**Product**
A six-axis laser welding robot arm with its pedestal, welding-wire supply, hose support and laser head.

**Who needs it, and why**
Builders of welding cells fit it into their own lines. They want one tested unit to bolt down and connect, not an arm with welding gear added on site. Planned volume: 300 a year.

**Performance**
- Payload 6 kg at the tool face
- Reach 1.8 m (±10 mm), from the vertical axis to the wrist centre
- Seams 0.6 to 1.2 m above the floor, welded with the head pointing down
- Speed: first three axes 160°/s, next two 380°/s, last 550°/s
- Range: 300° about the vertical axis; ±170° for forearm roll and tool roll
- Repeatability ±0.1 mm

**Limits**
- Complete set 500 kg at most
- Footplate within 800 mm square
- Arm sealed to IP54; the wire equipment may be open
- A full-speed overrun at any of the first three axes may cost small exchange parts, never a main part

**Must fit**
- Floor: four M16 anchors on a 610 mm square
- Customers' own risers, without our pedestal: four M16 on a 335 mm square, two 12 mm dowels 340 by 260 mm apart
- Tool face: spigot 62 h7 by 6 mm, bore 44 mm, eight M4 on 56 mm, one 4 H7 pin hole
- Wire 1.0 mm, on spools 280 mm across, 103 mm wide, bore 52 mm, 12 kg full; the wire stays insulated from earth
- Hose 38 mm across, with fibre, water and gas, from floor to head
- Drive cabinet for 220 V servo motors. Cabinet, laser source and pendant are supplied separately

**Our shop**
We machine, cut gears, grind, weld, bend sheet, paint and assemble. Suppliers offer castings of all kinds, forgings, mouldings, extrusions, rubber parts, springs, heat treatment, plating, circuit boards and catalogue drives.

---

**What the brief asks of the arm**

The hard case is the arm stretched out level with everything aboard. The second is an overrun at full speed. The third is less obvious: thirteen cables must survive 300° of turning.

**1. Proportions and pedestal**

J2 stands 170 mm forward of J1, the lower arm is 730 mm long, and the wrist centre lies 875 mm along and 200 mm off from J3. Reach is 170 + 730 + √(875² + 200²) = 1,798 mm.

With the head pointing down, the wrist centre is about 450 mm above the seam, so it works 1.05 to 1.65 m up. A 490 mm pedestal puts J2 at 1,005 mm. At the upper limit the wrist still reaches 1.65 m out. The pedestal is a separate weldment, because some customers have their own risers.

**2. Where the wire equipment rides**

Beyond J2 hang about 103 kg, with their centre some 0.84 m out: 103 × 9.81 × 0.84 = 850 N m, an estimate still to be tested. J2 gives 919 N m continuously.

- A spool on the elbow adds 12 × 9.81 × 0.73 = 86 N m. That makes 936 N m, which is too much, so the spool sits on the turret.
- The feeder stays on the elbow, close to the head, and is included in the 850 N m.

A parallel linkage with the J3 motor at the shoulder would save 8 × 9.81 × 0.73 = 57 N m. But a parallelogram can't fold through flat, and J3 swings 228°. J3 is therefore driven at the elbow.

**3. Hose outside, wrist cables inside**

A hollow wrist would protect the hose. But the hose is 38 mm across and J4's hollow reducer has a 36 mm bore; a larger unit adds mass where J2 has least to spare. The hose runs outside in three clamps, held up by a boom. Only the four J5 and J6 cables pass through J4.

The J5 and J6 motors sit in the forearm. They cost J3 about 15 N m, but avoid nested shafts down the forearm.

**4. Torque, axis by axis**

| Axis | Drive | Needs | Gives, rated / peak |
|---|---|---|---|
| J1 | 2 kW, 122.5:1 | 144 kg m² to full speed in 0.5 s: 900 N m | 627 / 1,881 N m |
| J2 | 3 kW, 121:1 | 850 N m holding | 919 / 2,500 N m |
| J3 | 1.3 kW, 121:1 | below 290 N m holding | 396 / 1,030 N m |
| J4 | 400 W, 80:1 | about 20 N m | 71 / 213 N m |
| J5 | 200 W, 80:1 | 6 kg at 0.3 m, plus the wrist: 20 N m | 25 / 56 N m |
| J6 | 200 W, 50:1 | 6 kg at 0.105 m: 6 N m | 16 / 34 N m |

On the same 0.5 s ramp, J2 needs 850 + 760 = 1,610 N m and J3 290 + 250 = 540 N m, both within their peaks.

J1 to J3 have cycloidal reducers, J4 to J6 strain wave units; both have little play. Each reducer's own bearings carry its joint, and a ball bearing in the second cheek helps at J5. J4 and J5 turn their motors fastest: 430/6 × 80 = 5,733 rpm of 6,000.

At rest the lower arm is lightly stressed. Its narrow part, 144 by 80 mm with 8 mm walls, sees about 430 N m, or 4 MPa. Stiffness and casting set its walls.

**5. Cables through the turning base**

A motor on the J1 axis would block the cables' way. It stands 104 mm aside instead and drives a hollow centre gear, so a steel tube with a 50 mm bore can lead the cables up.

The cables bear 360° of twist a metre, and J1 turns ±168°. They run free for 498 mm, from the foot of the tube to a rubber grip on a mast: 168/0.498 = 337° a metre. A grip in the turret's cover would leave too little length; hence the mast. At J4, ±190° over about 535 mm gives 355° a metre.

**6. Stops that bend**

An overrun brings about 710 J at J1, 600 J at J2 and 225 J at J3. Rigid stops would pass the shock into the castings. Ours are mild steel and bend: a dowelled T at J1, and pins of 28 and 22 mm at J2 and J3. Forces are estimated at 45, 50 and 35 kN at most. The T unscrews; the pins are driven out from behind.

**7. Materials and making, at 300 a year**

- **Base, turret, lower arm:** sand cast, the base in cast iron, the others in ductile iron. The hollows need sand cores, which pressure die casting can't hold.
- **Elbow, forearm, wrist, belt covers:** sand-cast A356. Some 10 kg more at the elbow would use up J2's reserve, and iron is 2.7 times as dense. Bearing seats are bored in line with the reducer seats.
- **Pedestal:** plasma-cut plates, a 250 mm square tube and four braces. The top is faced after welding.
- **J1's two gears:** 42CrMo4, hobbed and induction hardened.
- **Shafts, flanges, large pulleys:** turned.
- **Sheet brackets and covers:** laser cut, bent where needed. The head's bracket is milled from 6061 plate.
- **Battery cover:** moulded ABS.
- **Bought:** motors, reducers, bearings, belts, seals, connectors, wire drive, head.

**8. Sealing and insulation**

O-rings close the motor and reducer faces of J1 to J3; gaskets lie under the cast covers and connector plate. The room below the deck is wet and drains, so a cast wall with a sealed cable frame shuts off the connector box. An acetal plate, bushes, lined couplings and a phenolic block keep the wire from earth.

**Order of assembly**

1. Weld, face and paint the pedestal.
2. Screw the J1 reducer and centre gear into the turret, lower it onto the base, then add the cable tube from below. Bolt the base to the pedestal and fit the J1 motor.
3. Add the J2 reducer, lower arm and J2 motor.
4. Build elbow and forearm on the bench. Join the elbow to the arm, fit the J3 motor, then screw on the forearm.
5. Draw in the harness and screw on the turret cover with its mast. With J1 at zero, comb the cables straight and tighten the mast's grip.
6. Grease, zero each axis with gauge pins (J5's goes in under a side cover), close the other covers, run in.
7. Add head, spool, feeder, boom and hose.

**Service**

Wrist cables unplug at a hatch under the forearm. The encoder battery has its own cover, so the 220 V box stays shut. Large motors come off from outside; prop the arm first, as J2's and J3's brakes leave with them.

**Check against the brief**

- Payload 6 kg: to be tested. By estimate J2 has 8% in reserve, less the hose's weight. Its moment must be worked out from weighed parts and hose before release; above 919 N m the arm must be lightened.
- Reach: met, 1,798 mm.
- Seam height: met, with the wrist up to 1.65 m out.
- Speed: the gearing gives 180, 180, 205, 430, 430 and 630°/s. Under load it is to be tested, as the motors then run above their rated 3,000 rpm.
- Range: the axes give 336° and ±190° twice; with the outside hose fitted, to be tested.
- Repeatability: to be tested. There are no encoders at the outputs, so the play and wind-up of all axes must first be summed at full reach.
- Mass: met by estimate, at 407 kg; with the arm at the 265 kg assumed for lifting it is 437 kg, also within 500.
- Footplate: met, 700 mm.
- IP54: to be tested; feeder and spool are open.
- Overrun: to be tested, once castings and reducers are worked out for the stops' forces.
- Floor, riser, tool face, spool and hose fits: met. Anchors on 610 mm; riser bolts on 335 mm, dowels 340 by 260 mm; spigot 62 by 6 mm, bore 44 mm, eight M4 on 56 mm, 4 mm pin hole; spool hub 51.5 mm; hose clamps 38 mm. The axes' motors are for 220 V, as the cabinet asks.
- Wire insulation: to be tested.

Weak spots still open: cable twist at J4 is within 2% of its limit, so life needs a test; limiting J4 to ±170° would ease it to 318° a metre. The wrist's mitre gears reach 8.2 m/s at J6's top speed, for moments only. Straight teeth usually stay below about 5 m/s, so these must be proven or give way to spiral ones. Long sheet pieces and large castings need their edges brushed by hand.

design.py (build123d, millimetres) builds the pieces and their assembly, and ends with product, the parts list, where each made piece names the folder of its shop programs. Its other words: bodies: what moves as one, the first standing still; joins: how the copies of a body hold; joints: a tree, each at 0 in the pose drawn; couples: gears, screws, belts and cables; cables: drawn only; order: each copy with the way it comes from, and how far; show: about six seconds of the product at work; stands: false if it is held, hung or bolted down; mounted: what a wall, door or bench holds; yearly: how many are made in a year; spec: the ratings, loads, sizes and flows of such a product; drives: what moves each axis; tools: tool points with their payload; tolerances: datums, sizes and fits that matter, by piece. Part 1 of 6:

FILE: design.py
"""Six-axis laser welding robot, 6 kg at 1.8 m, with its pedestal, wire spool, feeder, hose boom and head."""
import math
from bisect import bisect
from functools import cache
from itertools import accumulate
from typing import NamedTuple

from build123d import *


# ---------------------------------------------------------------- axes and pose
PEDESTAL_H = 490
SHOULDER_X, SHOULDER_Z = -170, 515  # J2, from the middle of the base face
ARM_L = 730  # J2 to J3
ELBOW_OFFSET = 200  # J3 to the forearm's axis
FOREARM_L = 875  # J3 to the wrist centre, along that axis
FLANGE_L = 125  # wrist centre to the tool face
POSE = {"J1": -90, "J2": 2, "J3": -45, "J4": 33, "J5": 27, "J6": -25}  # from the robot's own zero
LIMITS = {"J1": (-168, 168), "J2": (-140, 80), "J3": (-78, 150), "J4": (-190, 190), "J5": (-110, 130), "J6": (-190, 190)}

# ---------------------------------------------------------------- shop sizes
STOCK = 3  # on machined faces of castings
DRAFT = 1.5
LEAD = 0.5  # lead-in chamfers
EDGE_BREAK = 0.5  # on cut edges that a hand meets
TIGHT = 0.005  # on the seats of outer rings that are held fast
SLIDING = 0.01  # on the seats of outer rings that float
END_ROOM = 0.5  # between a floating bearing and the shoulder that keeps it on its journal
CORD, RING_SEAT = 2.5, 2  # O-rings between faces are squeezed by a fifth
RING_STRETCH, RING_RAMP, CASE_RAMP, PILOT_RAMP = 0.02, 30, 3, 1.5  # those in grooves are stretched on, and enter their bores over a ramp of this angle and length
ZERO_PIN, WRIST_ZERO_PIN = 8, 4  # an axis is mastered with a gauge pin through a reamed hole in each of its two links
# Gaskets, free and fitted. The belt cover's and the connector plate's are solid EPDM, of 60 and 40 Shore A; the others are closed-cell EPDM foam
GASKET_T, GASKET_GAP = {"belt": 1, "panel": 2, "foam": 2}, {"belt": 0.8, "panel": 1.6, "foam": 1.3}
LAND_D, LAND_H, LAND_HOLE = 7.5, GASKET_GAP["foam"], 8  # a cover on foam is screwed down onto a land round each screw, which stands through the gasket
PITCH = {3: 0.5, 4: 0.7, 5: 0.8, 6: 1, 8: 1.25, 10: 1.5, 12: 1.75, 16: 2, 20: 2.5}
CLEAR = {3: 3.4, 4: 4.5, 5: 5.5, 6: 6.6, 8: 9, 10: 11, 12: 13.5, 16: 18}
HEAD = {3: 5.5, 4: 7, 5: 8.5, 6: 10, 8: 13, 10: 16, 12: 18, 16: 24}  # ISO 4762
KEY_AF = {3: 2.5, 4: 3, 5: 4, 6: 5, 8: 6, 10: 8, 12: 10, 16: 14}
UP = (Align.CENTER, Align.CENTER, Align.MIN)
DOWN = (Align.CENTER, Align.CENTER, Align.MAX)


class Holes(NamedTuple):
    """Like holes in one face, whose z points out of the metal. kind: drill, ream, blind ream, tap (blind) or tap through. sink: a counterbore's diameter and depth."""
    face: Plane
    at: list
    d: float
    depth: float
    kind: str = "drill"
    sink: tuple = (0, 0)


class Bore(NamedTuple):
    """A round pocket; with no depth, a faced round. cored: the hole that is there before. over: the metal above the face. A fit is H7, with a lead-in, or with a ramp so long for an O-ring."""
    face: Plane
    d: float
    depth: float
    cored: float = 0
    fit: bool = False
    over: float = 0
    ramp: float = 0


class Pocket(NamedTuple):
    """A pocket inside an outline of circles; with no depth, a faced area."""
    face: Plane
    circles: list
    depth: float
    over: float = 0


class Fold(NamedTuple):
    """A bend along the line from a to b of the flat; what lies to its right folds up by angle."""
    a: tuple
    b: tuple
    angle: float = 90


def facing(way, at, u=0, v=0):
    """The plane that looks along "+X" to "-Z" at that coordinate; u and v are its origin's other two coordinates."""
    sign = 1 if way[0] == "+" else -1
    origin, x_dir, z_dir = {"X": ((at, u, v), (0, 1, 0), (sign, 0, 0)), "Y": ((u, at, v), (1, 0, 0), (0, sign, 0)), "Z": ((u, v, at), (1, 0, 0), (0, 0, sign))}[way[1]]
    return Plane(origin, x_dir, z_dir)


def polar(r, angle):
    return r * math.cos(math.radians(angle)), r * math.sin(math.radians(angle))


def ring(pcd, count, start=0):
    return [polar(pcd / 2, start + 360 * k / count) for k in range(count)]


def groups(*rows):
    """Three like groups of holes; each row is a circle's diameter and the angles on it."""
    return [polar(pcd / 2, turn + a) for turn in (0, 120, 240) for pcd, angles in rows for a in angles]


def corners(w, h, x=0, y=0):
    return [(x + w / 2, y - h / 2), (x + w / 2, y + h / 2), (x - w / 2, y + h / 2), (x - w / 2, y - h / 2)]


def oblong(w, h, r, x=0, y=0):
    """A rounded rectangle, as circles."""
    return [(*p, r) for p in corners(w - 2 * r, h - 2 * r, x, y)]


def grown(circles, by):
    return [(x, y, r + by) for x, y, r in circles]


def sunk(d):
    """The counterbore that hides a cap screw's head."""
    return {3: 6, 4: 8, 5: 10, 6: 11, 8: 15}[d], d + 0.5


BEND_R, BEND_K = 1.5, 0.43  # sheet: inner radius in thicknesses, and the neutral layer

# ---------------------------------------------------------------- bought drives
class Servo(NamedTuple):
    """An AC servo motor with brake and absolute encoder, rated at 3000 rpm and good for 6000: the flange's face is z = 0, the shaft points to +z."""
    frame: float
    length: float
    cap_d: float
    cap_l: float
    pilot: float
    pilot_l: float
    pcd: float
    screw: int
    flange_t: float
    shaft: float
    shaft_l: float
    watts: int
    torque: float
    grams: int


SERVOS = {"J1": Servo(130, 150, 84, 36, 110, 6, 145, 8, 14, 22, 48, 2000, 6.4, 9800), "J2": Servo(130, 210, 84, 40, 110, 6, 145, 8, 14, 22, 48, 3000, 9.5, 13500),
          "J3": Servo(130, 145, 76, 36, 110, 6, 145, 8, 14, 22, 48, 1300, 4.1, 8000), "J4": Servo(60, 96, 56, 18, 50, 3, 70, 4, 7, 14, 29, 400, 1.27, 1500),
          "Wrist": Servo(60, 76, 56, 18, 50, 3, 70, 4, 7, 14, 29, 200, 0.64, 1050)}
SHAFT_COLLAR = 13  # the large motors' shaft shoulder, above the flange


class Key(NamedTuple):
    """DIN 6885 A. sink: into the shaft. to: the floor of the hub's keyway, from the axis. start: from a motor's face."""
    wide: float
    long: float
    sink: float
    to: float
    start: float


KEYS = {22: Key(6, 25, 3.5, 13.8, 18), 14: Key(5, 16, 3, 9.3, 10), 10: Key(3, 8, 1.8, 6.4, 0)}


class Cycloid(NamedTuple):
    """A two-stage cycloidal reducer: the case's flange seats on z = 0, the carrier's face looks to +z."""
    flange: float
    flange_t: float
    body: float
    below: float
    carrier: float
    face: float
    pcd: float
    count: int
    screw: int
    bolts: list
    bolt: int
    ratio: float
    rated: int
    grams: int


CYCLOIDS = {"J1": Cycloid(250, 22, 215, 20, 176, 50, 233, 12, 8, groups((140, (-20, 0, 20))), 12, 36.75, 980, 19500),
            "J2": Cycloid(222, 22, 188, 23, 160, 55, 204, 16, 8, groups((126, (-19, 0, 19)), (86, (0,))), 10, 121, 1000, 13900),
            "J3": Cycloid(159, 18, 133, 23, 112, 45, 147, 16, 6, groups((90, (39, 60, 81))), 8, 121, 412, 6300)}
CARRIER_SPIGOT = 4  # how far a carrier enters its seat


class Wave(NamedTuple):
    """A hollow strain wave unit: the flange seats on z = 0, the output looks to +z, the input to -z."""
    size: int
    flange: float
    flange_t: float
    pcd: float
    screw: int
    body: float
    below: float
    face: float
    input_end: float
    bore: float
    shaft: float
    out_d: float
    out_pcd: float
    out_count: int
    out_screw: int
    in_d: float
    in_pcd: float
    in_screw: int
    rated: int
    peak: int
    grams: int


WAVES = {"J4": Wave(32, 147, 11, 132, 5, 115, 32.5, 25, 39.5, 36, 44, 97, 72, 12, 5, 60, 51, 4, 76, 216, 4100),
         "J5": Wave(20, 95, 8, 84, 3, 74, 25.5, 19, 31.5, 21, 26, 62, 46, 8, 4, 34, 27.5, 3, 25, 56, 1330),
         "J6": Wave(17, 84, 7, 74, 3, 64, 28.5, 20, 35.5, 19, 24, 54, 36, 12, 3, 32, 25.5, 3, 16, 34, 1000)}
WAVE_RATIO, WAVE_SCREWS, WAVE_PROUD, WAVE_SPIGOT = 50, 12, 3, 2  # the output stands proud of the housing, and enters its seat


class Clamp(NamedTuple):
    """A plastic pipe clamp to DIN 3015, whose ribbed halves two M6 screws draw onto a hose of its bore; they are drawn as one"""
    bore: float
    wide: float
    high: float
    span: float


CLAMPS = {"harness": Clamp(25, 50, 36, 33), "hose": Clamp(38, 71, 58, 52), "mast": Clamp(54, 86, 66, 66)}
CLAMP_T, CLAMP_SINK = 30, (11, 13)


def clamp_screws(kind, x=0):
    return [(x, side * CLAMPS[kind].span / 2) for side in (-1, 1)]


class Housing(NamedTuple):
    """A keyed pair of crimp housings: the section of the socket, which snaps into a plate from behind, and the length of the plug, which latches in it."""
    wide: float
    high: float
    long: float


HOUSINGS = {"power": Housing(15.8, 11.6, 19.6), "encoder": Housing(14.8, 10.2, 14)}
SOCKET_PLATE_T, SOCKET_FRONT, SOCKET_BACK, SOCKET_FLOOR, BARB, SOCKET_PLAY = 1.5, 10, 11, 1, 0.6, 0.3
# Robot cables for 360 degrees of twist a metre each way; a power cable has four cores and the brake's pair, an encoder cable three pairs under a screen
CABLE_D = {"J1 power": 10, "J2 power": 12, "J3 power": 8, "J4 power": 7, "J5 power": 7, "J6 power": 7, **{f"{j} encoder": 6 for j in POSE}, "feeder": 7}
WRIST_LEADS = {"J5 power": "power", "J5 encoder": "encoder", "J6 encoder": "encoder", "J6 power": "power"}  # the wrist harness, as it lies side by side from -y to +y

# ---------------------------------------------------------------- base
BASE_W, BASE_T, BASE_BOLTS = 385, 25, 335
BASE_DOWELS = [(170, -130), (-170, 130)]  # 260 by 340
DRUM_R, DRUM_H, DRUM_WALL = 190, 158, 10
RELIEF_W, RELIEF_H = 130, 4  # between the four feet
DECK_Z, DECK_T, DECK_BOSS, DECK_UNDER, DECK_RING = 88, 13, 100, 66, 115  # the reducer's seat and its O-ring
BOX_W, BOX_H, BOX_Y, BOX_WALL = 280, 135, 312, 14  # connector box
TUBE_D, TUBE_BORE, TUBE_FLANGE, TUBE_FLANGE_T, TUBE_PCD, TUBE_TOP = 60, 50, 88, 5, 76, 232  # cable tube
# J1's stop is a dowelled T of mild steel on the box's roof. In an overrun the turret's lug bends its tongue by 28 degrees, which takes the 710 J of the loaded arm and its rotor
# at full speed with 45 kN at most; then the T is exchanged
STOP_R, STOP_Z, STOP_T, STOP_W, STOP_TIP, STOP_ROOT, STOP_HEAD, STOP_DOWEL = 238, 146, 15, 34, 208, 276, (170, 40), (16, 35)
STOP_BOLTS_Y, STOP_SCREWS, STOP_DOWELS = 291, [(-44, 0), (44, 0)], [(-69, 0), (69, 0)]
STOP_DOWEL_ZONE = 0.03  # the position of the dowels' holes in the base and in the T, so that any spare goes on
STOP_BOSS, STOP_BOSS_Z = oblong(184, 46, 12, 0, STOP_BOLTS_Y - 2), 112
# The room under the deck is wet, and drains between the feet. A wall shuts the connector box off from it; the cables pass through a split frame whose grommets seal and grip each one
BULKHEAD_Y, BULKHEAD_T, ENTRY_Z, ENTRY_PAD = 198, 12, 49, (160, 103)
ENTRY, ENTRY_WINDOW, ENTRY_SCREWS, ENTRY_PITCH = (147, 58, 17), (112, 36), (130, 32), (21, 18)  # size 24 B
ENTRY_GROMMETS = [["J3 encoder", "J4 encoder"], ["J5 encoder", "J6 encoder"], ["J3 power"], ["J5 power", "J6 power"], ["J4 power"], ["J2 encoder"], ["J1 encoder"], ["J2 power"], ["J1 power"], ["feeder"]]
ENTRY_AT = {name: ((k % 5 - 2) * ENTRY_PITCH[0] + 8 * n - 4 * (len(names) - 1), (k // 5 - 0.5) * ENTRY_PITCH[1]) for k, names in enumerate(ENTRY_GROMMETS) for n, name in enumerate(names)}
OUTLET_Z, OUTLET_R, OUTLET_RIB = 77, 54, 28  # J1's used grease leaves under the reducer, through a rib of the deck
BASE_SOLE = Pocket(facing("-Z", 0), oblong(BASE_W + 20, BASE_W / 2 + BOX_Y + 30, 5, 0, (BASE_W / 2 - BOX_Y) / 2), 0, STOCK + 1)
BASE_RELIEFS = [Pocket(facing("-Z", 0), oblong(2 * BASE_W, RELIEF_W, 5), RELIEF_H), Pocket(facing("-Z", 0), oblong(RELIEF_W, 2 * BASE_W, 5), RELIEF_H)]
BASE_UNDER = Bore(facing("-Z", DECK_UNDER), 2 * DECK_BOSS + 10, 0, 50, over=STOCK + 1)
BASE_TUBE_RING = Bore(facing("-Z", DECK_UNDER), TUBE_D + 2.6 * CORD, RING_SEAT, 50)
BASE_TUBE_SEAT = Bore(facing("-Z", DECK_UNDER + RING_SEAT), TUBE_D, DECK_Z - DECK_UNDER - 1, 50, True)
BASE_TUBE_HOLES = Holes(facing("-Z", DECK_UNDER), ring(TUBE_PCD, 4, 45), 4, 9, "tap")
BASE_CARRIER_HOLES = Holes(facing("-Z", DECK_UNDER), CYCLOIDS["J1"].bolts, CLEAR[12], DECK_Z - DECK_UNDER + 8)
BASE_DOWEL_HOLES = Holes(facing("-Z", 0), [(x, -y) for x, y in BASE_DOWELS], 12, BASE_T + 1, "ream")
BASE_TOP = Bore(facing("+Z", DECK_Z + CARRIER_SPIGOT), 2 * DECK_BOSS + 10, 0, 50, over=STOCK + 1)
BASE_SEAT = Bore(facing("+Z", DECK_Z + CARRIER_SPIGOT), CYCLOIDS["J1"].carrier, CARRIER_SPIGOT, 50, True)
BASE_DECK_RING = Bore(facing("+Z", DECK_Z), DECK_RING + 2 * CORD, RING_SEAT, 50)
BASE_BOLT_HOLES = Holes(facing("+Z", BASE_T), corners(BASE_BOLTS, BASE_BOLTS), CLEAR[16], BASE_T, sink=(32, 2))
BASE_STOP_PAD = Pocket(facing("+Z", STOP_Z, 0, STOP_BOLTS_Y), oblong(200, 62, 11, 0, -2), 0, STOCK + 1)
BASE_STOP_HOLES = Holes(BASE_STOP_PAD.face, STOP_SCREWS, 10, 20, "tap")
BASE_STOP_DOWELS = Holes(BASE_STOP_PAD.face, STOP_DOWELS, STOP_DOWEL[0] - 0.03, STOP_DOWEL[1] - STOP_T, "blind ream")
BASE_OUTLET = Holes(facing("-X", -DRUM_R, 0, OUTLET_Z), [(0, 0)], 16, 14, "tap")
BASE_OUTLET_WAY = BASE_OUTLET._replace(d=12, depth=DRUM_R - OUTLET_R + 3, kind="drill")
BASE_OUTLET_DROP = Holes(facing("+Z", DECK_Z - RING_SEAT), [(-OUTLET_R, 0)], 5, DECK_Z - RING_SEAT - OUTLET_Z)
BASE_BULKHEAD = Pocket(facing("+Y", BULKHEAD_Y, 0, ENTRY_Z), oblong(ENTRY_PAD[0] + 24, 86, 11, 0, -12), 0, STOCK + 1)
BASE_ENTRY_HOLES = Holes(BASE_BULKHEAD.face, corners(*ENTRY_SCREWS), 5, BULKHEAD_T, "tap through")
BASE_EARTH_HOLE = Holes(BASE_BULKHEAD.face, [(60, -42)], 6, 12, "tap")  # the casting's own earth screw, on bare metal
BASE_MOUTH = Pocket(facing("+Y", BOX_Y, 0, BOX_H / 2), oblong(BOX_W + 30, BOX_H + 30, 5), 0, STOCK + 4)
BASE_MOUTH_HOLES = Holes(BASE_MOUTH.face, [*((x, y) for x in (-110, -37, 37, 110) for y in (-59, 59)), *ring(BOX_W - BOX_WALL, 2)], 5, 10, "tap")
BASE_DRAINS = Holes(facing("+Z", DECK_Z), ring(280, 4, 45), 9, DECK_T)
BASE_CUTS = [BASE_DRAINS, BASE_SOLE, *BASE_RELIEFS, BASE_UNDER, BASE_TUBE_RING, BASE_TUBE_SEAT, BASE_TUBE_HOLES, BASE_CARRIER_HOLES, BASE_DOWEL_HOLES, BASE_TOP, BASE_SEAT, BASE_DECK_RING,
             BASE_BOLT_HOLES, BASE_STOP_PAD, BASE_STOP_HOLES, BASE_STOP_DOWELS, BASE_OUTLET, BASE_OUTLET_WAY, BASE_OUTLET_DROP, BASE_MOUTH, BASE_MOUTH_HOLES, BASE_BULKHEAD, BASE_ENTRY_HOLES, BASE_EARTH_HOLE]

# ---------------------------------------------------------------- turret
SKIRT_R, SKIRT_Z, SKIRT_T = 230, 166, 20
TUB = [(176, -195, 210, 202), (215, -196, 210, 202), (256, -203, 210, 202), (316, -228, 210, 202), (376, -259, 210, 200), (435, -285, 210, 195), (515, -297, 210, 188)]  # z, front, rear, half width
TUB_WALL, TUB_FLOOR, TUB_H = 10, 182, 288
RIM = [(-190, TUB_H + STOCK), (-166, 305), (-131, 333), (-83, 379), (-54, 436), (-44, 505)]  # the rim's sweep up into the shoulder, y and z
SHOULDER_R, SHOULDER_FRONT, SHOULDER_BACK, SHOULDER_RECESS, J2_MOTOR_Y = 128, 46, 45, 102, -30
J1_CASE_Z = DECK_Z + CYCLOIDS["J1"].face  # the turret's seat on the reducer
GEAR_M, PINION_TEETH, CENTRE_TEETH = 2, 24, 80
J1_MOTOR_TURN, J1_MOTOR_Z = 288, 226
J1_MOTOR_AT = polar(GEAR_M * (PINION_TEETH + CENTRE_TEETH) / 2, J1_MOTOR_TURN)
GEAR_Z, GEAR_TEETH_Z, GEAR_W, GEAR_PCD = 170, 178, 20, 98
CENTRE_BEARING, CENTRE_BEARING_Z = (80, 100, 10), 203
TUBE_SEAL, TUBE_SEAL_Z = (60, 80, 8), 215
STOP_LUG_R, EAR_PAST = {"J2": 152, "J3": 106}, {"J2": 18, "J3": 27}  # where the lower arm's stop pins run, and how far past each limit an ear's middle stands
SHOULDER_EAR, SHOULDER_EAR_Y = 22, 62
CROWN_W, CROWN_H, CROWN_Y = 38, 39, (20, 42)  # the lug on top of the shoulder
SPOOL_PAD_Y, SPOOL_BOLTS = -212, corners(94, 60, 10, 242)
COVER_SCREWS = [polar(187, a) for a in (-42, -3, 36, 74)]
TURRET_SOLE = Bore(facing("-Z", J1_CASE_Z), 284, 0, 205, over=STOCK + 4)
TURRET_PILOT = Bore(facing("-Z", J1_CASE_Z), CYCLOIDS["J1"].body, CYCLOIDS["J1"].below + 3, 170, True, ramp=CASE_RAMP)
TURRET_CASE_HOLES = Holes(facing("-Z", J1_CASE_Z), ring(CYCLOIDS["J1"].pcd, CYCLOIDS["J1"].count, 15), 8, 20, "tap")
TURRET_BEARING = Bore(facing("-Z", CENTRE_BEARING_Z - 1), CENTRE_BEARING[1], CENTRE_BEARING[2] + 1 + END_ROOM, 60, True, 1)  # the outer ring slides in with the reducer, and floats
TURRET_RELIEF = Bore(TURRET_BEARING.face.offset(-TURRET_BEARING.depth), 93, 2 - END_ROOM, 60)
TURRET_SEAL = Bore(facing("-Z", TUBE_SEAL_Z), TUBE_SEAL[1], TUBE_SEAL[2] + 0.5, 60, True)
TURRET_PAD = Pocket(Plane((*J1_MOTOR_AT, J1_MOTOR_Z), (*polar(1, J1_MOTOR_TURN), 0), (0, 0, 1)), oblong(134, 134, 20), 0, STOCK + 1)
TURRET_J1_PILOT = Bore(TURRET_PAD.face, SERVOS["J1"].pilot, 8, 80, True, ramp=PILOT_RAMP)
TURRET_J1_HOLES = Holes(TURRET_PAD.face, ring(SERVOS["J1"].pcd, 4, 45), 8, 13, "tap")
TURRET_RIM = Pocket(facing("+Z", TUB_H, 112, 0), oblong(210, 500, 5), 0, STOCK + 1)
TURRET_COVER_HOLES = Holes(facing("+Z", TUB_H), COVER_SCREWS, 5, 10, "tap")
TURRET_J2_FACE = Bore(facing("+Y", SHOULDER_BACK, SHOULDER_X, SHOULDER_Z), 2 * SHOULDER_R + 4, 0, 165, over=STOCK + 1)
TURRET_J2_SEAT = Bore(TURRET_J2_FACE.face, CYCLOIDS["J2"].body, CYCLOIDS["J2"].below + 2, 165, True, ramp=CASE_RAMP)
TURRET_J2_HOLES = Holes(TURRET_J2_FACE.face, ring(CYCLOIDS["J2"].pcd, CYCLOIDS["J2"].count), 8, 20, "tap")
TURRET_MOTOR_FACE = Bore(facing("-Y", J2_MOTOR_Y, SHOULDER_X, SHOULDER_Z), 2 * SHOULDER_RECESS - 12, 0, 95, over=STOCK + 1)
TURRET_J2_PILOT = Bore(TURRET_MOTOR_FACE.face, SERVOS["J2"].pilot, 8, 95, True, ramp=PILOT_RAMP)
TURRET_MOTOR_HOLES = Holes(TURRET_MOTOR_FACE.face, ring(SERVOS["J2"].pcd, 4, 45), 8, 13, "tap")
TURRET_GREASE = Holes(TURRET_MOTOR_FACE.face, [(0, 78)], 6, 23, "tap through")
TURRET_RING_HOLES = Holes(facing("-Y", -SHOULDER_FRONT, SHOULDER_X, SHOULDER_Z), ring(224, 8, 22.5), 6, 10, "tap")  # for a guard over the motor
TURRET_SPOOL_PAD = Pocket(facing("-Y", SPOOL_PAD_Y, 10, 217), oblong(170, 56, 11), 0, STOCK + 1)
TURRET_SPOOL_BOSSES = [Bore(facing("-Y", SPOOL_PAD_Y, *p), 30, 0, over=STOCK + 1) for p in SPOOL_BOLTS[1:3]]
TURRET_SPOOL_HOLES = Holes(facing("-Y", SPOOL_PAD_Y), SPOOL_BOLTS, 8, 14, "tap")
TURRET_DRAINS = Holes(facing("+Z", TUB_FLOOR), [polar(176, a) for a in (10, 125, 215, 252)], 9, 24)
TURRET_J1_GREASE = Holes(facing("+Z", 219), [polar(80, 100)], 6, 18, "tap through")
# The arm's 265 kg are lifted before the welding outfit goes on, at J1 = 0, J2 = -12 and J3 = -70, on a sling of three legs. One takes an M16 eye in the shoulder's lug,
# which bears 280 above the centre of gravity and gives way to a plug afterwards. Two M12 eyes on the tub's rim keep the base level
TURRET_EYES = Holes(facing("+Z", TUB_H), [polar(178, a) for a in (-22, 25)], 12, 24, "tap")
CROWN_Z = SHOULDER_Z + SHOULDER_R + CROWN_H
TURRET_CROWN = Pocket(facing("+Y", CROWN_Y[1], SHOULDER_X, CROWN_Z + 12), oblong(CROWN_W + 30, 24, 11), sum(CROWN_Y) + 1, 1)
TURRET_HOIST_HOLE = Holes(facing("+Z", CROWN_Z, SHOULDER_X), [(0, 0)], 16, 28, "tap")
EYE_BOSS_R, EYE_CUTOUT = 15.5, 34
TURRET_J1_ZERO = Holes(facing("-Z", SKIRT_Z + 3), [(STOP_R, 0)], ZERO_PIN, 14, "ream")  # over the stop block at J1 = 0
TURRET_J2_ZERO = Holes(facing("+Y", CROWN_Y[1], SHOULDER_X, SHOULDER_Z + STOP_LUG_R["J2"]), [(0, 0)], ZERO_PIN, sum(CROWN_Y), "ream")  # before the lower arm's stop pin at J2 = 0
TURRET_CUTS = [TURRET_DRAINS, TURRET_J1_GREASE, TURRET_SOLE, TURRET_PILOT, TURRET_CASE_HOLES, TURRET_BEARING, TURRET_RELIEF, TURRET_SEAL, TURRET_PAD, TURRET_J1_PILOT, TURRET_J1_HOLES, TURRET_RIM, TURRET_COVER_HOLES,
               TURRET_J2_FACE, TURRET_J2_SEAT, TURRET_J2_HOLES, TURRET_MOTOR_FACE, TURRET_J2_PILOT, TURRET_MOTOR_HOLES, TURRET_GREASE, TURRET_RING_HOLES, TURRET_SPOOL_PAD, *TURRET_SPOOL_BOSSES, TURRET_SPOOL_HOLES,
               TURRET_EYES, TURRET_CROWN, TURRET_HOIST_HOLE, TURRET_J1_ZERO, TURRET_J2_ZERO]

# ---------------------------------------------------------------- lower arm: x from J2 to J3, z away from the turret, 0 on the carriers
ARM_Y = SHOULDER_BACK + CYCLOIDS["J2"].face
ARM_MID, ARM_WALL = 44, 8
ARM_ROWS = [(x, -w, w, 4, high, n, ARM_MID) for x, w, high, n in [(-112, 112, 90, 5), (20, 110, 90, 5), (107, 99, 90, 5), (222, 86, 88, 5), (345, 76, 86, 5), (497, 72, 84, 5), (606, 75, 82, 5),
                                                                  (715, 84, 80, 5), (ARM_L + 85, 85, 80, 5)]]
ARM_ENDS = dict(start=(112, "z"), end=(85, "z"))


class Hub(NamedTuple):
    """An end of the lower arm: its place, the floor that the screws bear on, the hand hole with its cover, and the flat on its tip."""
    x: float
    floor: float
    hole: float
    top: float
    tip: float


class Stop(NamedTuple):
    """A stop pin: its place on the lower arm, its diameter, its length in the socket and out of it, and the post that holds the socket and ties the arm's two walls together."""
    x: float
    d: float
    sunk: float
    out: float
    post: float


HUBS = {"J2": Hub(0, 22, 152, 94, -114), "J3": Hub(ARM_L, 18, 114, 84, 87)}
HUB_RIM, ARM_RING = 15, 30  # the O-ring keeps the reducer's grease from the carrier's screws
# On each tip are the outlet of the reducer's grease, and the plugged hole of a print that holds the core down
TIP_PAD, TIP_RIB, ARM_OUTLET_Z, PRINT_D, PRINT_L = (40, 50), 26, 9.5, 34, 45
# The stops are pins of mild steel under soft sleeves. In an overrun they bend by 28 and 22 degrees, which takes the 600 and 225 J of the loaded arm and its rotors at full speed
# with 50 and 35 kN at most; then they are driven out from behind and exchanged
STOPS = {"J2": Stop(STOP_LUG_R["J2"], 28, 40, 48, 54), "J3": Stop(ARM_L - STOP_LUG_R["J3"], 22, 32, 38, 46)}
STOP_PIN_GRIP, DRIFT_D = 0.04, 12
STOP_PINS = {j: ([(s.d + STOP_PIN_GRIP, s.out)], None, -s.sunk) for j, s in STOPS.items()}
STOP_PIN_ZEROS = {j: Holes(facing("+Z", s.out), [(0, 0)], ZERO_PIN, 8, "blind ream") for j, s in STOPS.items()}
BUFFER_D, BUFFER_GRIP = {"J2": 44, "J3": 38}, 0.5
CLAMP_AT, CLAMP_Z = (300, 530), 90  # hose clamps
ARM_FACES = {j: Bore(facing("-Z", -CARRIER_SPIGOT, h.x), CYCLOIDS[j].carrier + 30, 0, over=STOCK + 1) for j, h in HUBS.items()}
ARM_SEATS = {j: Bore(ARM_FACES[j].face, CYCLOIDS[j].carrier, CARRIER_SPIGOT, fit=True) for j in HUBS}
ARM_POSTS = {j: Bore(facing("-Z", -CARRIER_SPIGOT, s.x), s.post + 8, 0, over=STOCK + 1) for j, s in STOPS.items()}
ARM_SOCKETS = {j: Bore(ARM_POSTS[j].face, s.d, s.sunk, fit=True) for j, s in STOPS.items()}
ARM_DRIFT_HOLES = {j: Holes(ARM_POSTS[j].face.offset(-s.sunk), [(0, 0)], DRIFT_D, HUBS[j].top + CARRIER_SPIGOT - s.sunk) for j, s in STOPS.items()}
ARM_RING_SEATS = {j: Bore(facing("-Z", 0, h.x), ARM_RING + 2 * CORD, RING_SEAT) for j, h in HUBS.items()}
ARM_TOPS = {j: Bore(facing("+Z", h.top, h.x), h.hole + 2 * HUB_RIM + 6, 0, h.hole - 6, over=STOCK + 1) for j, h in HUBS.items()}
ARM_FLOORS = {j: Bore(facing("+Z", h.floor, h.x), h.hole - 6, 0, over=STOCK + 1) for j, h in HUBS.items()}
ARM_BOLT_HOLES = {j: Holes(ARM_FLOORS[j].face, CYCLOIDS[j].bolts, CLEAR[CYCLOIDS[j].bolt], h.floor) for j, h in HUBS.items()}
# The used grease has crossed the reducer from the motor's side, and leaves through the hub's floor, between two groups of screws
ARM_PLUG_HOLES = {j: Holes(facing("+X" if h.tip > 0 else "-X", h.x + h.tip, 0, ARM_OUTLET_Z), [(0, 0)], 12, 14, "tap") for j, h in HUBS.items()}
ARM_OUTLET_WAYS = {j: ARM_PLUG_HOLES[j]._replace(d=10, depth=abs(h.tip) + 5, kind="drill") for j, h in HUBS.items()}
ARM_OUTLET_DROPS = {j: Holes(facing("-Z", RING_SEAT, h.x), [(0, 0)], 8, ARM_OUTLET_Z - RING_SEAT) for j, h in HUBS.items()}
ARM_PRINTS = {j: facing("+X" if h.tip > 0 else "-X", h.x + h.tip, 0, ARM_MID) for j, h in HUBS.items()}
ARM_COVER_HOLES = {j: Holes(ARM_TOPS[j].face, ring(h.hole + HUB_RIM, 6, 30), 5, 8, "tap") for j, h in HUBS.items()}
ARM_CLAMP_PADS = [Pocket(facing("+Z", CLAMP_Z, x), oblong(48, 92, 11), 0, STOCK + 1) for x in CLAMP_AT]
ARM_CLAMP_HOLES = Holes(facing("+Z", CLAMP_Z), [p for x in CLAMP_AT for p in clamp_screws("hose", x)], 6, 16, "tap through")
ARM_CUTS = [*(cut for table in (ARM_FACES, ARM_SEATS, ARM_RING_SEATS, ARM_POSTS, ARM_SOCKETS, ARM_DRIFT_HOLES, ARM_TOPS, ARM_FLOORS, ARM_BOLT_HOLES, ARM_PLUG_HOLES, ARM_OUTLET_WAYS, ARM_OUTLET_DROPS,
                               ARM_COVER_HOLES) for cut in table.values()), *ARM_CLAMP_PADS, ARM_CLAMP_HOLES]
ARM_RIMS = {"seats": [*ARM_FACES.values(), *ARM_POSTS.values()], "covers": [*ARM_TOPS.values(), *ARM_CLAMP_PADS]}  # on each side, the faces whose edges are broken
COVER_T, GROMMET_HOLE, GROMMET_BORE = 2, 34, 28  # sheet covers; they lie on liquid gasket

# ---------------------------------------------------------------- belt drives of the wrist, HTD 5M
BELT_PITCH, BELT_W, BELT_BACK, BELT_LAND = 5, 9, 1.1, 0.57
MOTOR_TEETH, DRIVEN_TEETH = 20, 32
SHORT_BELT, LONG_BELT = 119.6, 190  # centre distances of the 370 and 480 mm belts
PULLEY_HUB_L, PULLEY_FLANGE_T, PULLEY_W = 7.5, 1.2, 10.3
PULLEY_MID = PULLEY_HUB_L + PULLEY_FLANGE_T + PULLEY_W / 2
PULLEY_GAP = 9  # from the motor's face to its pulley's hub
PULLEY_SEAT, PULLEY_WEB = 4.8, 3.2  # the driven pulley sits over the reducer's input end
GROOVE_R, GROOVE_DEPTH, GROOVE_FLARE, GROOVE_TIP = 1.56, 2.16, 7, 0.48  # the 5M groove of JB/T 7512.2: its bottom, its depth, the lean of each flank and the radius at the rim
TOOTH_R, TOOTH_H, TOOTH_ROOT = 1.49, 2.06, 0.43  # and the belt's tooth
PLATE_L, PLATE_W, PLATE_T, PLATE_SLIDE = 66, 81, 4, 6
J4_PLATE_L = 80  # the J4 motor stands outside: its plate laps the window by 4 at either end of its travel, and both lie on liquid gasket
PLATE_SCREWS = corners(30, 70)
MOTOR_PLATE_HOLES = Holes(facing("+Z", PLATE_T), ring(SERVOS["Wrist"].pcd, 4, 45), 4, PLATE_T, "tap through")
WINDOW = (66, 62, 6.5)  # the motor passes through it
CHANNEL_W = 82
COVER_FLANGE, COVER_WALL, NOTCH_W = 7, 4, 9.4  # cast covers


def notch(p, turn):
    """A screw's recess in a cast cover, open toward turn."""
    return [(*p, NOTCH_W / 2), (p[0] + polar(14, turn)[0], p[1] + polar(14, turn)[1], NOTCH_W / 2)]


# ---------------------------------------------------------------- elbow housing: origin on J3, the forearm points to -x
ELBOW_R, ELBOW_HALF, ELBOW_RECESS, J3_MOTOR_Y = 98, 55, 87, -25
WEB_HALF, WEB_WALL = 47, 8
WEB = [(0, 0, ELBOW_R - 1), (-106, 113, -16), (-144, 205, 20), (-262, 205, 20), (-268, 133, 20)]
WEB_ROOM = [(-122, -2, 12), (-87, 68, 12), (-116, 96, -14), (-167, 170, 12), (-228, 170, 12), (-232, 100, 12)]
PORT_AT, PORT_D, PORT_Y, PORT_PLATE = (-145, 66), 43, 52, 66  # cable ports in the web
BARREL_R, COLLAR_R, BARREL_FRONT, J4_SEAT = 78, 86, -300, -284
CASE_FRONT, CASE_FLOOR, CASE_RIM, CASE_COVER_H, J4_BELT_TURN = -144, -130, -104, 30, 185
J4_BEARING = (40, 52, 7)
PAD_Z, PAD_SCREWS = 284, corners(66, 42, -205)
ELBOW_EAR, ELBOW_EAR_Y, ELBOW_ZERO_TURN, ELBOW_LUG_TURN = oblong(30, 52, 5, ELBOW_R + 1), 72, -105, -50
BELT_END = SHORT_BELT + (J4_PLATE_L + PLATE_SLIDE) / 2 + 1
BELT_CASE = [(0, 0, BARREL_R), (BELT_END - 15, -32, 22), (BELT_END - 15, 32, 22)]
BELT_ROOM = [(0, 0, 61), (BELT_END - 6.5, 6.5 - CHANNEL_W / 2, 6.5), (BELT_END - 6.5, CHANNEL_W / 2 - 6.5, 6.5)]
BELT_COVER_SCREWS = [((BELT_END - 24, 48.5), 80), (polar(70, 78), 78), (polar(70, 150), 150), (polar(70, 210), 210), (polar(70, 282), 282), ((BELT_END - 24, -48.5), 280)]
J4_ZERO_R = 80.5  # through forearm and adapter into the collar, on top at J4 = 0
# The main harness ends in four sockets on the belt case's floor, where the wrist harness is plugged in
CASE_WALL, SOCKET_R, SOCKET_TURN, SOCKET_STEP = 18, 46, 108, 24
ELBOW_SOCKETS = {name: SOCKET_TURN + SOCKET_STEP * (k - 1.5) for k, name in enumerate(WRIST_LEADS)}
SOCKET_SCREWS, BRIDGE_POSTS = [polar(SOCKET_R, SOCKET_TURN + side * 61) for side in (-1, 1)], [polar(SOCKET_R, a) for a in (205, 285)]


def belt_plane(x):
    """Across the J4 axis, with its x toward the motor."""
    return Plane((x, 0, ELBOW_OFFSET), (0, *polar(1, J4_BELT_TURN)), (1, 0, 0))


ELBOW_J3_FACE = Bore(facing("+Y", ELBOW_HALF), 166, 0, 115, over=STOCK + 1)
ELBOW_J3_SEAT = Bore(ELBOW_J3_FACE.face, CYCLOIDS["J3"].body, CYCLOIDS["J3"].below + 2, 115, True, ramp=CASE_RAMP)
ELBOW_J3_HOLES = Holes(ELBOW_J3_FACE.face, ring(CYCLOIDS["J3"].pcd, CYCLOIDS["J3"].count), 6, 15, "tap")
ELBOW_MOTOR_FACE = Bore(facing("-Y", J3_MOTOR_Y), 2 * ELBOW_RECESS - 4, 0, 95, over=STOCK + 1)
ELBOW_MOTOR_PILOT = Bore(ELBOW_MOTOR_FACE.face, SERVOS["J3"].pilot, 8, 95, True, ramp=PILOT_RAMP)
ELBOW_MOTOR_HOLES = Holes(ELBOW_MOTOR_FACE.face, ring(SERVOS["J3"].pcd, 4, 45), 8, 18, "tap")
ELBOW_GREASE = Holes(facing("+X", ELBOW_R + 1), [(14, -12)], 6, 17, "tap", (14, 6))
ELBOW_GREASE_WAYS = ELBOW_GREASE._replace(d=4, depth=46, kind="drill", sink=(0, 0))
ELBOW_PORTS = [Bore(facing(way, y, *PORT_AT), PORT_PLATE + 8, 0, PORT_D - 2, over=STOCK + 1) for way, y in (("-Y", -PORT_Y), ("+Y", PORT_Y))]
ELBOW_PORT_HOLES = [Holes(port.face, ring(55, 6), 4, 8, "tap") for port in ELBOW_PORTS]
ELBOW_FRONT = Bore(facing("-X", BARREL_FRONT, 0, ELBOW_OFFSET), 2 * COLLAR_R + 4, 0, 106, over=STOCK + 4)
ELBOW_FLANGE_ROOM = Bore(ELBOW_FRONT.face, WAVES["J4"].flange + 3, J4_SEAT - BARREL_FRONT, 106)
ELBOW_J4_SEAT = Bore(facing("-X", J4_SEAT, 0, ELBOW_OFFSET), WAVES["J4"].body, WAVES["J4"].below + 1.5, 106, True)
ELBOW_J4_HOLES = Holes(ELBOW_J4_SEAT.face, ring(WAVES["J4"].pcd, WAVE_SCREWS), 5, 12, "tap")
ELBOW_RIM = Pocket(belt_plane(CASE_RIM), grown(BELT_CASE, 2), 0, STOCK + 4)
ELBOW_BELT_ROOM = Pocket(belt_plane(CASE_RIM), BELT_ROOM, CASE_RIM - CASE_FLOOR)
ELBOW_WINDOW = Pocket(belt_plane(CASE_FLOOR), oblong(*WINDOW, SHORT_BELT), 15)
ELBOW_BEARING = Bore(belt_plane(CASE_FLOOR), J4_BEARING[1] + SLIDING, CASE_WALL + 2, fit=True)  # bored right through, in line with the reducer's seat; the outer ring floats
ELBOW_SOCKET_WINDOW = Pocket(belt_plane(CASE_FLOOR), [*((*polar(SOCKET_R, a), 10.5) for a in ELBOW_SOCKETS.values()), (0, 0, 11 - SOCKET_R)], CASE_WALL + 2)
ELBOW_SOCKET_HOLES, ELBOW_POST_HOLES = (Holes(belt_plane(CASE_FLOOR), at, 4, 10, "tap") for at in (SOCKET_SCREWS, BRIDGE_POSTS))
ELBOW_PLATE_HOLES = Holes(belt_plane(CASE_FLOOR), [(x + SHORT_BELT, y) for x, y in PLATE_SCREWS], 4, 13, "tap through")
ELBOW_COVER_HOLES = Holes(belt_plane(CASE_RIM), [p for p, _ in BELT_COVER_SCREWS], 4, 11, "tap")
ELBOW_PAD = Pocket(facing("+Z", PAD_Z, -200), oblong(130, 90, 11), 0, STOCK + 2)
ELBOW_PAD_HOLES = Holes(facing("+Z", PAD_Z), PAD_SCREWS, 8, 14, "tap")
ELBOW_J3_ZERO = Holes(facing("+Y", ELBOW_HALF - 2), [polar(STOP_LUG_R["J3"], -ELBOW_ZERO_TURN)], ZERO_PIN, ELBOW_HALF + 6, "ream")  # before the lower arm's stop pin at J3 = -15
ELBOW_J4_ZERO = Holes(ELBOW_FRONT.face, [(0, -J4_ZERO_R)], WRIST_ZERO_PIN, 8, "blind ream")
ELBOW_EYE = Holes(facing("+Y", 20), [polar(108, -ELBOW_LUG_TURN)], 12, 40)  # for a shackle
ELBOW_CUTS = [ELBOW_J3_ZERO, ELBOW_EYE, ELBOW_J3_FACE, ELBOW_J3_SEAT, ELBOW_J3_HOLES, ELBOW_MOTOR_FACE, ELBOW_MOTOR_PILOT, ELBOW_MOTOR_HOLES, ELBOW_GREASE, ELBOW_GREASE_WAYS, *ELBOW_PORTS, *ELBOW_PORT_HOLES, ELBOW_FRONT, ELBOW_FLANGE_ROOM,
              ELBOW_J4_SEAT, ELBOW_J4_HOLES, ELBOW_J4_ZERO, ELBOW_RIM, ELBOW_BELT_ROOM, ELBOW_WINDOW, ELBOW_BEARING, ELBOW_SOCKET_WINDOW, ELBOW_SOCKET_HOLES, ELBOW_POST_HOLES, ELBOW_PLATE_HOLES, ELBOW_COVER_HOLES,
              ELBOW_PAD, ELBOW_PAD_HOLES]
ROUND_COVERS = {**{j: (h.hole + 2 * HUB_RIM, ARM_COVER_HOLES[j]) for j, h in HUBS.items()}, "port": (PORT_PLATE, ELBOW_PORT_HOLES[0])}

# ---------------------------------------------------------------- J4 drive
J4_OUTPUT, J4_INPUT = J4_SEAT - WAVES["J4"].face, J4_SEAT + WAVES["J4"].input_end
J4_BELT_MID = 12.35  # from the motor's face: its pulley is turned round
J4_SHAFT_L = CASE_FLOOR + J4_BELT_MID - PULLEY_W / 2 + PULLEY_SEAT - J4_INPUT
J4_JOURNAL = CASE_FLOOR - J4_BEARING[2] - J4_INPUT
J4_SHAFT_D, J4_SHAFT_END, J4_SHAFT_BORE, J4_SHAFT_PCD = 42.5, 39, 27, 33
J4_SHAFT = ([(66, 6), (J4_SHAFT_D, J4_JOURNAL), (J4_BEARING[0] + 0.01, J4_JOURNAL + J4_BEARING[2]), (J4_SHAFT_END - 0.01, J4_SHAFT_L)], [(WAVES["J4"].in_d + 0.03, 0), (J4_SHAFT_BORE, J4_SHAFT_L)], -3)

J4_SHAFT_BOLTS = Holes(facing("+Z", 6), ring(WAVES["J4"].in_pcd, 6), CLEAR[4], 6)
J4_SHAFT_HOLES = Holes(facing("+Z", J4_SHAFT_L), ring(J4_SHAFT_PCD, 6), 3, 7, "tap")
# The sleeve that keeps the wrist harness off the shaft stands still: it is welded into a bridge over the pulley, and its far end lies in a plain bush of the adapter.
# A split rubber bush grips the four cables in its mouth, and from there they twist freely over 535 mm, as far as the clamp in the forearm: 355 degrees a metre
POST_L, POST_STUD, BRIDGE_T = 20, 6, 2
SLEEVE_D, SLEEVE_WALL, SLEEVE_BUSH = 25, 1, (28, 16, 35, 1.5)  # the bush's outside and length, and its flange
SLEEVE_L = POST_L + BRIDGE_T + CASE_FLOOR - J4_OUTPUT + 12
GRIP_L, GRIP_FLANGE, GRIP_SQUEEZE, IN_SLEEVE = 12, 2, 1.4, dict(zip(WRIST_LEADS, [(-3.6, -4.3), (4, -3.8), (4, 3.8), (-3.6, 4.3)]))  # x points to the sockets
ADAPTER_D, ADAPTER_T, ADAPTER_SPIGOT, ADAPTER_PCD = 172, 13, 96, 156
ADAPTER = ([(ADAPTER_D, ADAPTER_T), (ADAPTER_SPIGOT - 0.03, ADAPTER_T + 4)], [(144, -WAVE_SPIGOT), (WAVES["J4"].out_d + 0.03, 0), (48, 2), (SLEEVE_BUSH[0] - 0.03, ADAPTER_T + 4)], -7)
ADAPTER_BOLTS = Holes(facing("+Z", ADAPTER_T + 4), ring(WAVES["J4"].out_pcd, WAVES["J4"].out_count), CLEAR[5], ADAPTER_T + 4, sink=(10, 8))
ROOT_SCREWS = [polar(ADAPTER_PCD / 2, a + turn) for turn in (0, 180) for a in (-54, -18, 18, 54)]
ADAPTER_HOLES = Holes(facing("+Z", ADAPTER_T), ROOT_SCREWS, 6, ADAPTER_T + 7, "tap through")
ADAPTER_ZERO = Holes(ADAPTER_HOLES.face, [(0, -J4_ZERO_R)], WRIST_ZERO_PIN, ADAPTER_T + 7, "ream")
PULLEY_OD = DRIVEN_TEETH * BELT_PITCH / math.pi - 2 * BELT_LAND
PULLEY_HUBS = {"J4": (J4_SHAFT_END, J4_SHAFT_BORE, J4_SHAFT_PCD), "J5": (WAVES["J5"].in_d, WAVES["J5"].bore, WAVES["J5"].in_pcd)}  # seat, bore, screws
PULLEY_COLLARS = {"J4": J4_BELT_MID - PULLEY_W / 2 - END_ROOM, "J5": 0}  # J4's keeps the bearing's inner ring on its journal
PULLEYS = {j: ([(J4_SHAFT_D, -PULLEY_SEAT)] * (j == "J4") + [(PULLEY_OD, PULLEY_W - PULLEY_SEAT)], [(seat + 0.02, 0), (bore, PULLEY_WEB), (pcd + 7, PULLEY_W - PULLEY_SEAT)], -PULLEY_SEAT - PULLEY_COLLARS[j])
           for j, (seat, bore, pcd) in PULLEY_HUBS.items()}
PULLEY_BOLTS = {j: Holes(facing("+Z", PULLEY_WEB), ring(pcd, 6), CLEAR[3], PULLEY_WEB) for j, (_, _, pcd) in PULLEY_HUBS.items()}

# ---------------------------------------------------------------- forearm: origin at the wrist centre, +x toward the elbow
ROOT_X, ROOT_R, ROOT_T = FOREARM_L + J4_OUTPUT - ADAPTER_T, 88, 20
FORK_R, FORK_HALF, FORK_GAP, CHANNEL_Y, SIDE_COVER_H = 55, 62, 45, 52, 24
FORK = [(0, 0, FORK_R), (200, 42 - FORK_R, 42), (200, FORK_R - 42, 42)]
FORK_THROAT = [(112, -62), (60, 0), (73, 62)]  # clears the wrist at both ends of its swing
BOSS_Y = (-27, 34.5)  # inner faces of the cheeks' bosses
NECK = [(x, -w, w, -h, h, n, 0) for x, w, h, n in [(80, 44, 57.5, 4), (180, 56, 58.5, 4), (235, 60, 57, 3.2), (290, 54, 53.5, 2.3), (350, 52, 52, 2), (440, 52, 52, 2), (475, 53, 53, 2),
                                                    (502, 58, 58, 2), (521, 66, 66, 2), (538, 80, 80, 2)]]
NECK_BORE = 45
CHANNEL = [(0, 0, CHANNEL_W / 2), (LONG_BELT + 29.5, 6.5 - CHANNEL_W / 2, 6.5), (LONG_BELT + 29.5, CHANNEL_W / 2 - 6.5, 6.5)]
SIDE_COVER_SCREWS = [((x, side * 48.5), side * 90) for x in (52, 122, 192) for side in (-1, 1)]
J5_OUTPUT = -24
J5_SEAT = J5_OUTPUT - WAVES["J5"].face + WAVES["J5"].flange_t
CHEEK_BEARING, CHEEK_BEARING_Y = (60, 78, 10), 38
SIDES = {"J5": ("-Y", -1, SHORT_BELT), "J6": ("+Y", 1, LONG_BELT)}
FORK_FACES = {j: Pocket(facing(way, s * FORK_HALF, 93), oblong(304, 124, 5), 0, STOCK + 3) for j, (way, s, x) in SIDES.items()}
FORK_CHANNELS = {j: Pocket(facing(way, s * FORK_HALF), CHANNEL, FORK_HALF - CHANNEL_Y) for j, (way, s, x) in SIDES.items()}
FORK_WINDOWS = {j: Pocket(facing(way, s * CHANNEL_Y), oblong(*WINDOW, x), 8) for j, (way, s, x) in SIDES.items()}
FORK_PLATE_HOLES = {j: Holes(facing(way, s * CHANNEL_Y, x), PLATE_SCREWS, 4, 7, "tap through") for j, (way, s, x) in SIDES.items()}
FORK_COVER_HOLES = {j: Holes(facing(way, s * FORK_HALF), [p for p, _ in SIDE_COVER_SCREWS], 4, 11, "tap") for j, (way, s, x) in SIDES.items()}
FORK_NOTCHES = {j: [Pocket(facing(way, s * (y - 6.5), ROOT_X - ROOT_T - 9, z), oblong(22, 19, 4.2), 0, 32 if y < 60 else 22) for y, z in ROOT_SCREWS if y > 0] for j, (way, s, x) in SIDES.items()}
FORK_FLANGE_ROOM = Bore(facing("-Y", -CHANNEL_Y), WAVES["J5"].flange + 2, CHANNEL_Y + J5_SEAT, over=FORK_HALF - CHANNEL_Y)
FORK_J5_SEAT = Bore(facing("-Y", J5_SEAT), WAVES["J5"].body, 10, fit=True)
FORK_J5_HOLES = Holes(FORK_J5_SEAT.face, ring(WAVES["J5"].pcd, WAVE_SCREWS), 3, 8.5, "tap through")
FORK_BEARING = Bore(facing("+Y", CHANNEL_Y), CHEEK_BEARING[1] + SLIDING, CHANNEL_Y - CHEEK_BEARING_Y + END_ROOM, fit=True)  # bored in line with the reducer's seat; the outer ring floats
FORK_SHOULDER = Bore(FORK_BEARING.face.offset(-FORK_BEARING.depth), 75.5, 5)  # keeps that bearing in the cheek, and lets the reducer seat's boring head through
J5_ZERO_TURN = 155
FORK_J5_ZERO = Holes(facing("+Y", FORK_HALF), [polar(47.5, J5_ZERO_TURN)], WRIST_ZERO_PIN, FORK_HALF - BOSS_Y[1], "ream")  # under the side cover, over a hole in the wrist at J5 = 0
ROOT_FACE = Bore(facing("+X", ROOT_X), 2 * ROOT_R + 4, 0, 2 * NECK_BORE - 2, over=STOCK + 4)
ROOT_SEAT = Bore(ROOT_FACE.face, ADAPTER_SPIGOT, 5, 2 * NECK_BORE - 2, True)
ROOT_HOLES = Holes(ROOT_FACE.face, ROOT_SCREWS, CLEAR[6], ROOT_T - 2)
ROOT_ZERO = Holes(ROOT_FACE.face, [(0, J4_ZERO_R)], WRIST_ZERO_PIN, ROOT_T + 2, "ream")
# Under the two motors is a hatch; in it the wrist harness is clamped, and plugged into the sockets of the motors' own leads
HATCH_Z, HATCH_LEDGE, ROOM_FLOOR, LEAD_Z = -58, 6, -47, -40
HATCH = [(120, -44, 6), (192, -44, 6), (224, -30, 8), (224, 30, 8), (192, 44, 6), (120, 44, 6)]
HATCH_SCREWS = [(x, side * y) for x, y in ((133, 45), (180, 45), (224, 31)) for side in (-1, 1)]
SOCKETS_X, SOCKET_BRACKET_W, SOCKET_BRACKET_H, SOCKET_FOOT = 152, 74, 21.5, 29
FOREARM_SOCKETS = dict(zip(WRIST_LEADS, (-26.2, -8.6, 8.6, 26.2)))
LEAD_CLAMP, LEAD_CLAMP_X, IN_LEAD_CLAMP = (14, 48, 14), 215, dict(zip(WRIST_LEADS, (-12, -4, 4, 12)))
HATCH_FACE = Pocket(facing("-Z", HATCH_Z), grown(HATCH, 4), 0, STOCK + 1)
HATCH_RECESS = Pocket(HATCH_FACE.face, oblong(83, SOCKET_BRACKET_W + 4, 3.5, 163.5), HATCH_LEDGE)
HATCH_WINDOW = Pocket(HATCH_FACE.face.offset(-HATCH_LEDGE), oblong(71, SOCKET_BRACKET_W + 4, 3.5, 169.5), 7)
HATCH_HOLES = Holes(HATCH_FACE.face, HATCH_SCREWS, 4, 7, "tap")
HATCH_BRACKET_HOLES = Holes(HATCH_WINDOW.face, [(128, -24), (128, 24)], 3, 6, "tap through")
HATCH_CLAMP_HOLES = Holes(HATCH_FACE.face, [(LEAD_CLAMP_X, -19.5), (LEAD_CLAMP_X, 19.5)], CLEAR[4], ROOM_FLOOR - HATCH_Z + 1, sink=sunk(4))
LEAD_CLAMP_HOLES = Holes(facing("-Z", 0), [(0, y) for _, y in HATCH_CLAMP_HOLES.at], 4, LEAD_CLAMP[2], "tap through")
FOREARM_CUTS = [*(cut for table in (FORK_FACES, FORK_CHANNELS, FORK_WINDOWS, FORK_PLATE_HOLES, FORK_COVER_HOLES) for cut in table.values()), *FORK_NOTCHES["J5"], *FORK_NOTCHES["J6"],
                FORK_FLANGE_ROOM, FORK_J5_SEAT, FORK_J5_HOLES, FORK_BEARING, FORK_SHOULDER, FORK_J5_ZERO, ROOT_FACE, ROOT_SEAT, ROOT_HOLES, ROOT_ZERO,
                HATCH_FACE, HATCH_RECESS, HATCH_WINDOW, HATCH_HOLES, HATCH_BRACKET_HOLES, HATCH_CLAMP_HOLES]


def cover_cuts(screws, high, land=0):
    """A cast cover's screw recesses and holes; its sealing face is z = 0."""
    return [*(Pocket(facing("+Z", COVER_FLANGE), notch(*s), 0, high - COVER_FLANGE + 1) for s in screws), Holes(facing("+Z", COVER_FLANGE), [p for p, _ in screws], CLEAR[4], COVER_FLANGE + land)]


CAST_COVERS = {"side": (grown(FORK, -0.5), SIDE_COVER_SCREWS, SIDE_COVER_H), "belt": (BELT_CASE, BELT_COVER_SCREWS, CASE_COVER_H)}  # outline, screws, height
GAUGE_PAD = grown(notch(FORK_J5_ZERO.at[0], J5_ZERO_TURN), 1)  # inside the side cover, it presses the gasket onto the gauge pin's hole
COVER_SOLE = Pocket(facing("-Z", 0, 70), oblong(380, 180, 5), 0, STOCK + 1)
SIDE_COVER_CUTS, BELT_COVER_CUTS = cover_cuts(SIDE_COVER_SCREWS, SIDE_COVER_H, LAND_H), cover_cuts(BELT_COVER_SCREWS, CASE_COVER_H)

# ---------------------------------------------------------------- wrist: the flange points to -x
WRIST_R, WRIST_SIDE, NOSE_R, NOSE_BACK, GEAR_ROOM = 35, 32, 43, 56, 36
TOOL_FLANGE_T = 15.5
J6_SEAT = FLANGE_L - TOOL_FLANGE_T - WAVES["J6"].face
J6_INPUT = J6_SEAT - WAVES["J6"].input_end
MITRE_M, MITRE_TEETH, MITRE_FACE, MITRE_BACK, MITRE_BORE = 1.5, 20, 6, 25.5, 10
MITRE_SHIM = (16, 10.1, 0.5)  # behind each gear, chosen to set the mesh
MITRE_SEAT = MITRE_BACK + MITRE_SHIM[2]
SHAFT_BEARING, SEAT_FROM, SEAT_TO = (10, 22, 6), 27, 58  # two sealed bearings and an O-ring keep the gears' grease from the belt
WRIST_CORD = 1.5
WRIST_BOLTS = [p for p in ring(WAVES["J5"].out_pcd, WAVES["J5"].out_count, 22.5) if p[0] > -15]
WRIST_J5_FACE = Bore(facing("-Y", J5_OUTPUT - WAVE_SPIGOT), 76, 0, over=STOCK + 1)
WRIST_J5_SEAT = Bore(WRIST_J5_FACE.face, WAVES["J5"].out_d, WAVE_SPIGOT, fit=True)
WRIST_RELIEF = Bore(facing("-Y", J5_OUTPUT), 30, 2)
WRIST_SIDE_FACE = Bore(facing("+Y", WRIST_SIDE), 76, 0, 28, over=STOCK + 1)
WRIST_RING_SEAT = Bore(WRIST_SIDE_FACE.face, GEAR_ROOM + 2.4 * WRIST_CORD, 0.8 * WRIST_CORD)
WRIST_CROSS_BORE = Bore(WRIST_SIDE_FACE.face.offset(-WRIST_RING_SEAT.depth), GEAR_ROOM, WRIST_SIDE - WRIST_RING_SEAT.depth + GEAR_ROOM / 2, fit=True)
WRIST_BOLT_HOLES = Holes(WRIST_SIDE_FACE.face, WRIST_BOLTS, CLEAR[4], WRIST_SIDE - J5_OUTPUT)
WRIST_NOSE_FACE = Bore(facing("-X", -J6_SEAT), 2 * NOSE_R + 4, 0, 56, over=STOCK + 3)
WRIST_J6_SEAT = Bore(WRIST_NOSE_FACE.face, WAVES["J6"].body, WAVES["J6"].below + 0.5, fit=True)
WRIST_NOSE_BORE = Bore(facing("-X", WAVES["J6"].below + 0.5 - J6_SEAT), GEAR_ROOM + 2, J6_SEAT - WAVES["J6"].below - 11.5)
WRIST_J6_HOLES = Holes(WRIST_NOSE_FACE.face, ring(WAVES["J6"].pcd, WAVE_SCREWS), 3, 7, "tap")
WRIST_GREASE = Holes(facing("+Z", WRIST_R + 1.5), [(0, 0), (-34, 0)], 6, 20, "tap through", (12, 4))  # inlet behind the mesh, outlet before it
WRIST_J5_ZERO = Holes(facing("+Y", WRIST_SIDE - 4), FORK_J5_ZERO.at, WRIST_ZERO_PIN, 6, "blind ream")
WRIST_J6_ZERO = Holes(facing("+Z", NOSE_R), [(-70, 0)], WRIST_ZERO_PIN, 5, "blind ream")  # a two-pin gauge spans from it to the flange's rim at J6 = 0
WRIST_CUTS = [WRIST_J5_FACE, WRIST_J5_SEAT, WRIST_RELIEF, WRIST_SIDE_FACE, WRIST_RING_SEAT, WRIST_CROSS_BORE, WRIST_BOLT_HOLES, WRIST_NOSE_FACE, WRIST_J6_SEAT, WRIST_NOSE_BORE, WRIST_J6_HOLES,
              WRIST_GREASE, WRIST_J5_ZERO, WRIST_J6_ZERO]
BEARING_SEAT = ([(GEAR_ROOM - 0.03, WRIST_SIDE), (CHEEK_BEARING[0] + 0.01, CHEEK_BEARING_Y + CHEEK_BEARING[2]), (65, 54), (32, SEAT_TO)],
                [(SHAFT_BEARING[1] - TIGHT, SEAT_FROM + SHAFT_BEARING[2]), (19, SEAT_TO - SHAFT_BEARING[2]), (SHAFT_BEARING[1] - TIGHT, SEAT_TO)], SEAT_FROM)
BEARING_SEAT_BOLTS = Holes(facing("+Z", 54), WRIST_BOLTS, CLEAR[4], 54 - WRIST_SIDE, sink=(8, 14))
CROSS_SHAFT = ([(MITRE_BORE - 0.01, MITRE_SEAT), (13, SEAT_FROM), (SHAFT_BEARING[0], 81)], None, 12)
STUB_SHAFT = ([(MITRE_BORE - 0.01, MITRE_SEAT), (16, J6_INPUT - 4), (35.5, J6_INPUT + 3)], None, 12)
FLAT_DEPTH, MITRE_SCREW_Z = 0.5, MITRE_BACK - 4
MITRE_FLAT, PULLEY_FLAT = (Pocket(facing("+X", MITRE_BORE / 2 - FLAT_DEPTH, 0, z), oblong(16, 6, 2.6), 0, FLAT_DEPTH + 0.2)
                           for z in (MITRE_SCREW_Z, CHANNEL_Y + PULLEY_GAP + PULLEY_HUB_L / 2))  # under the set screws
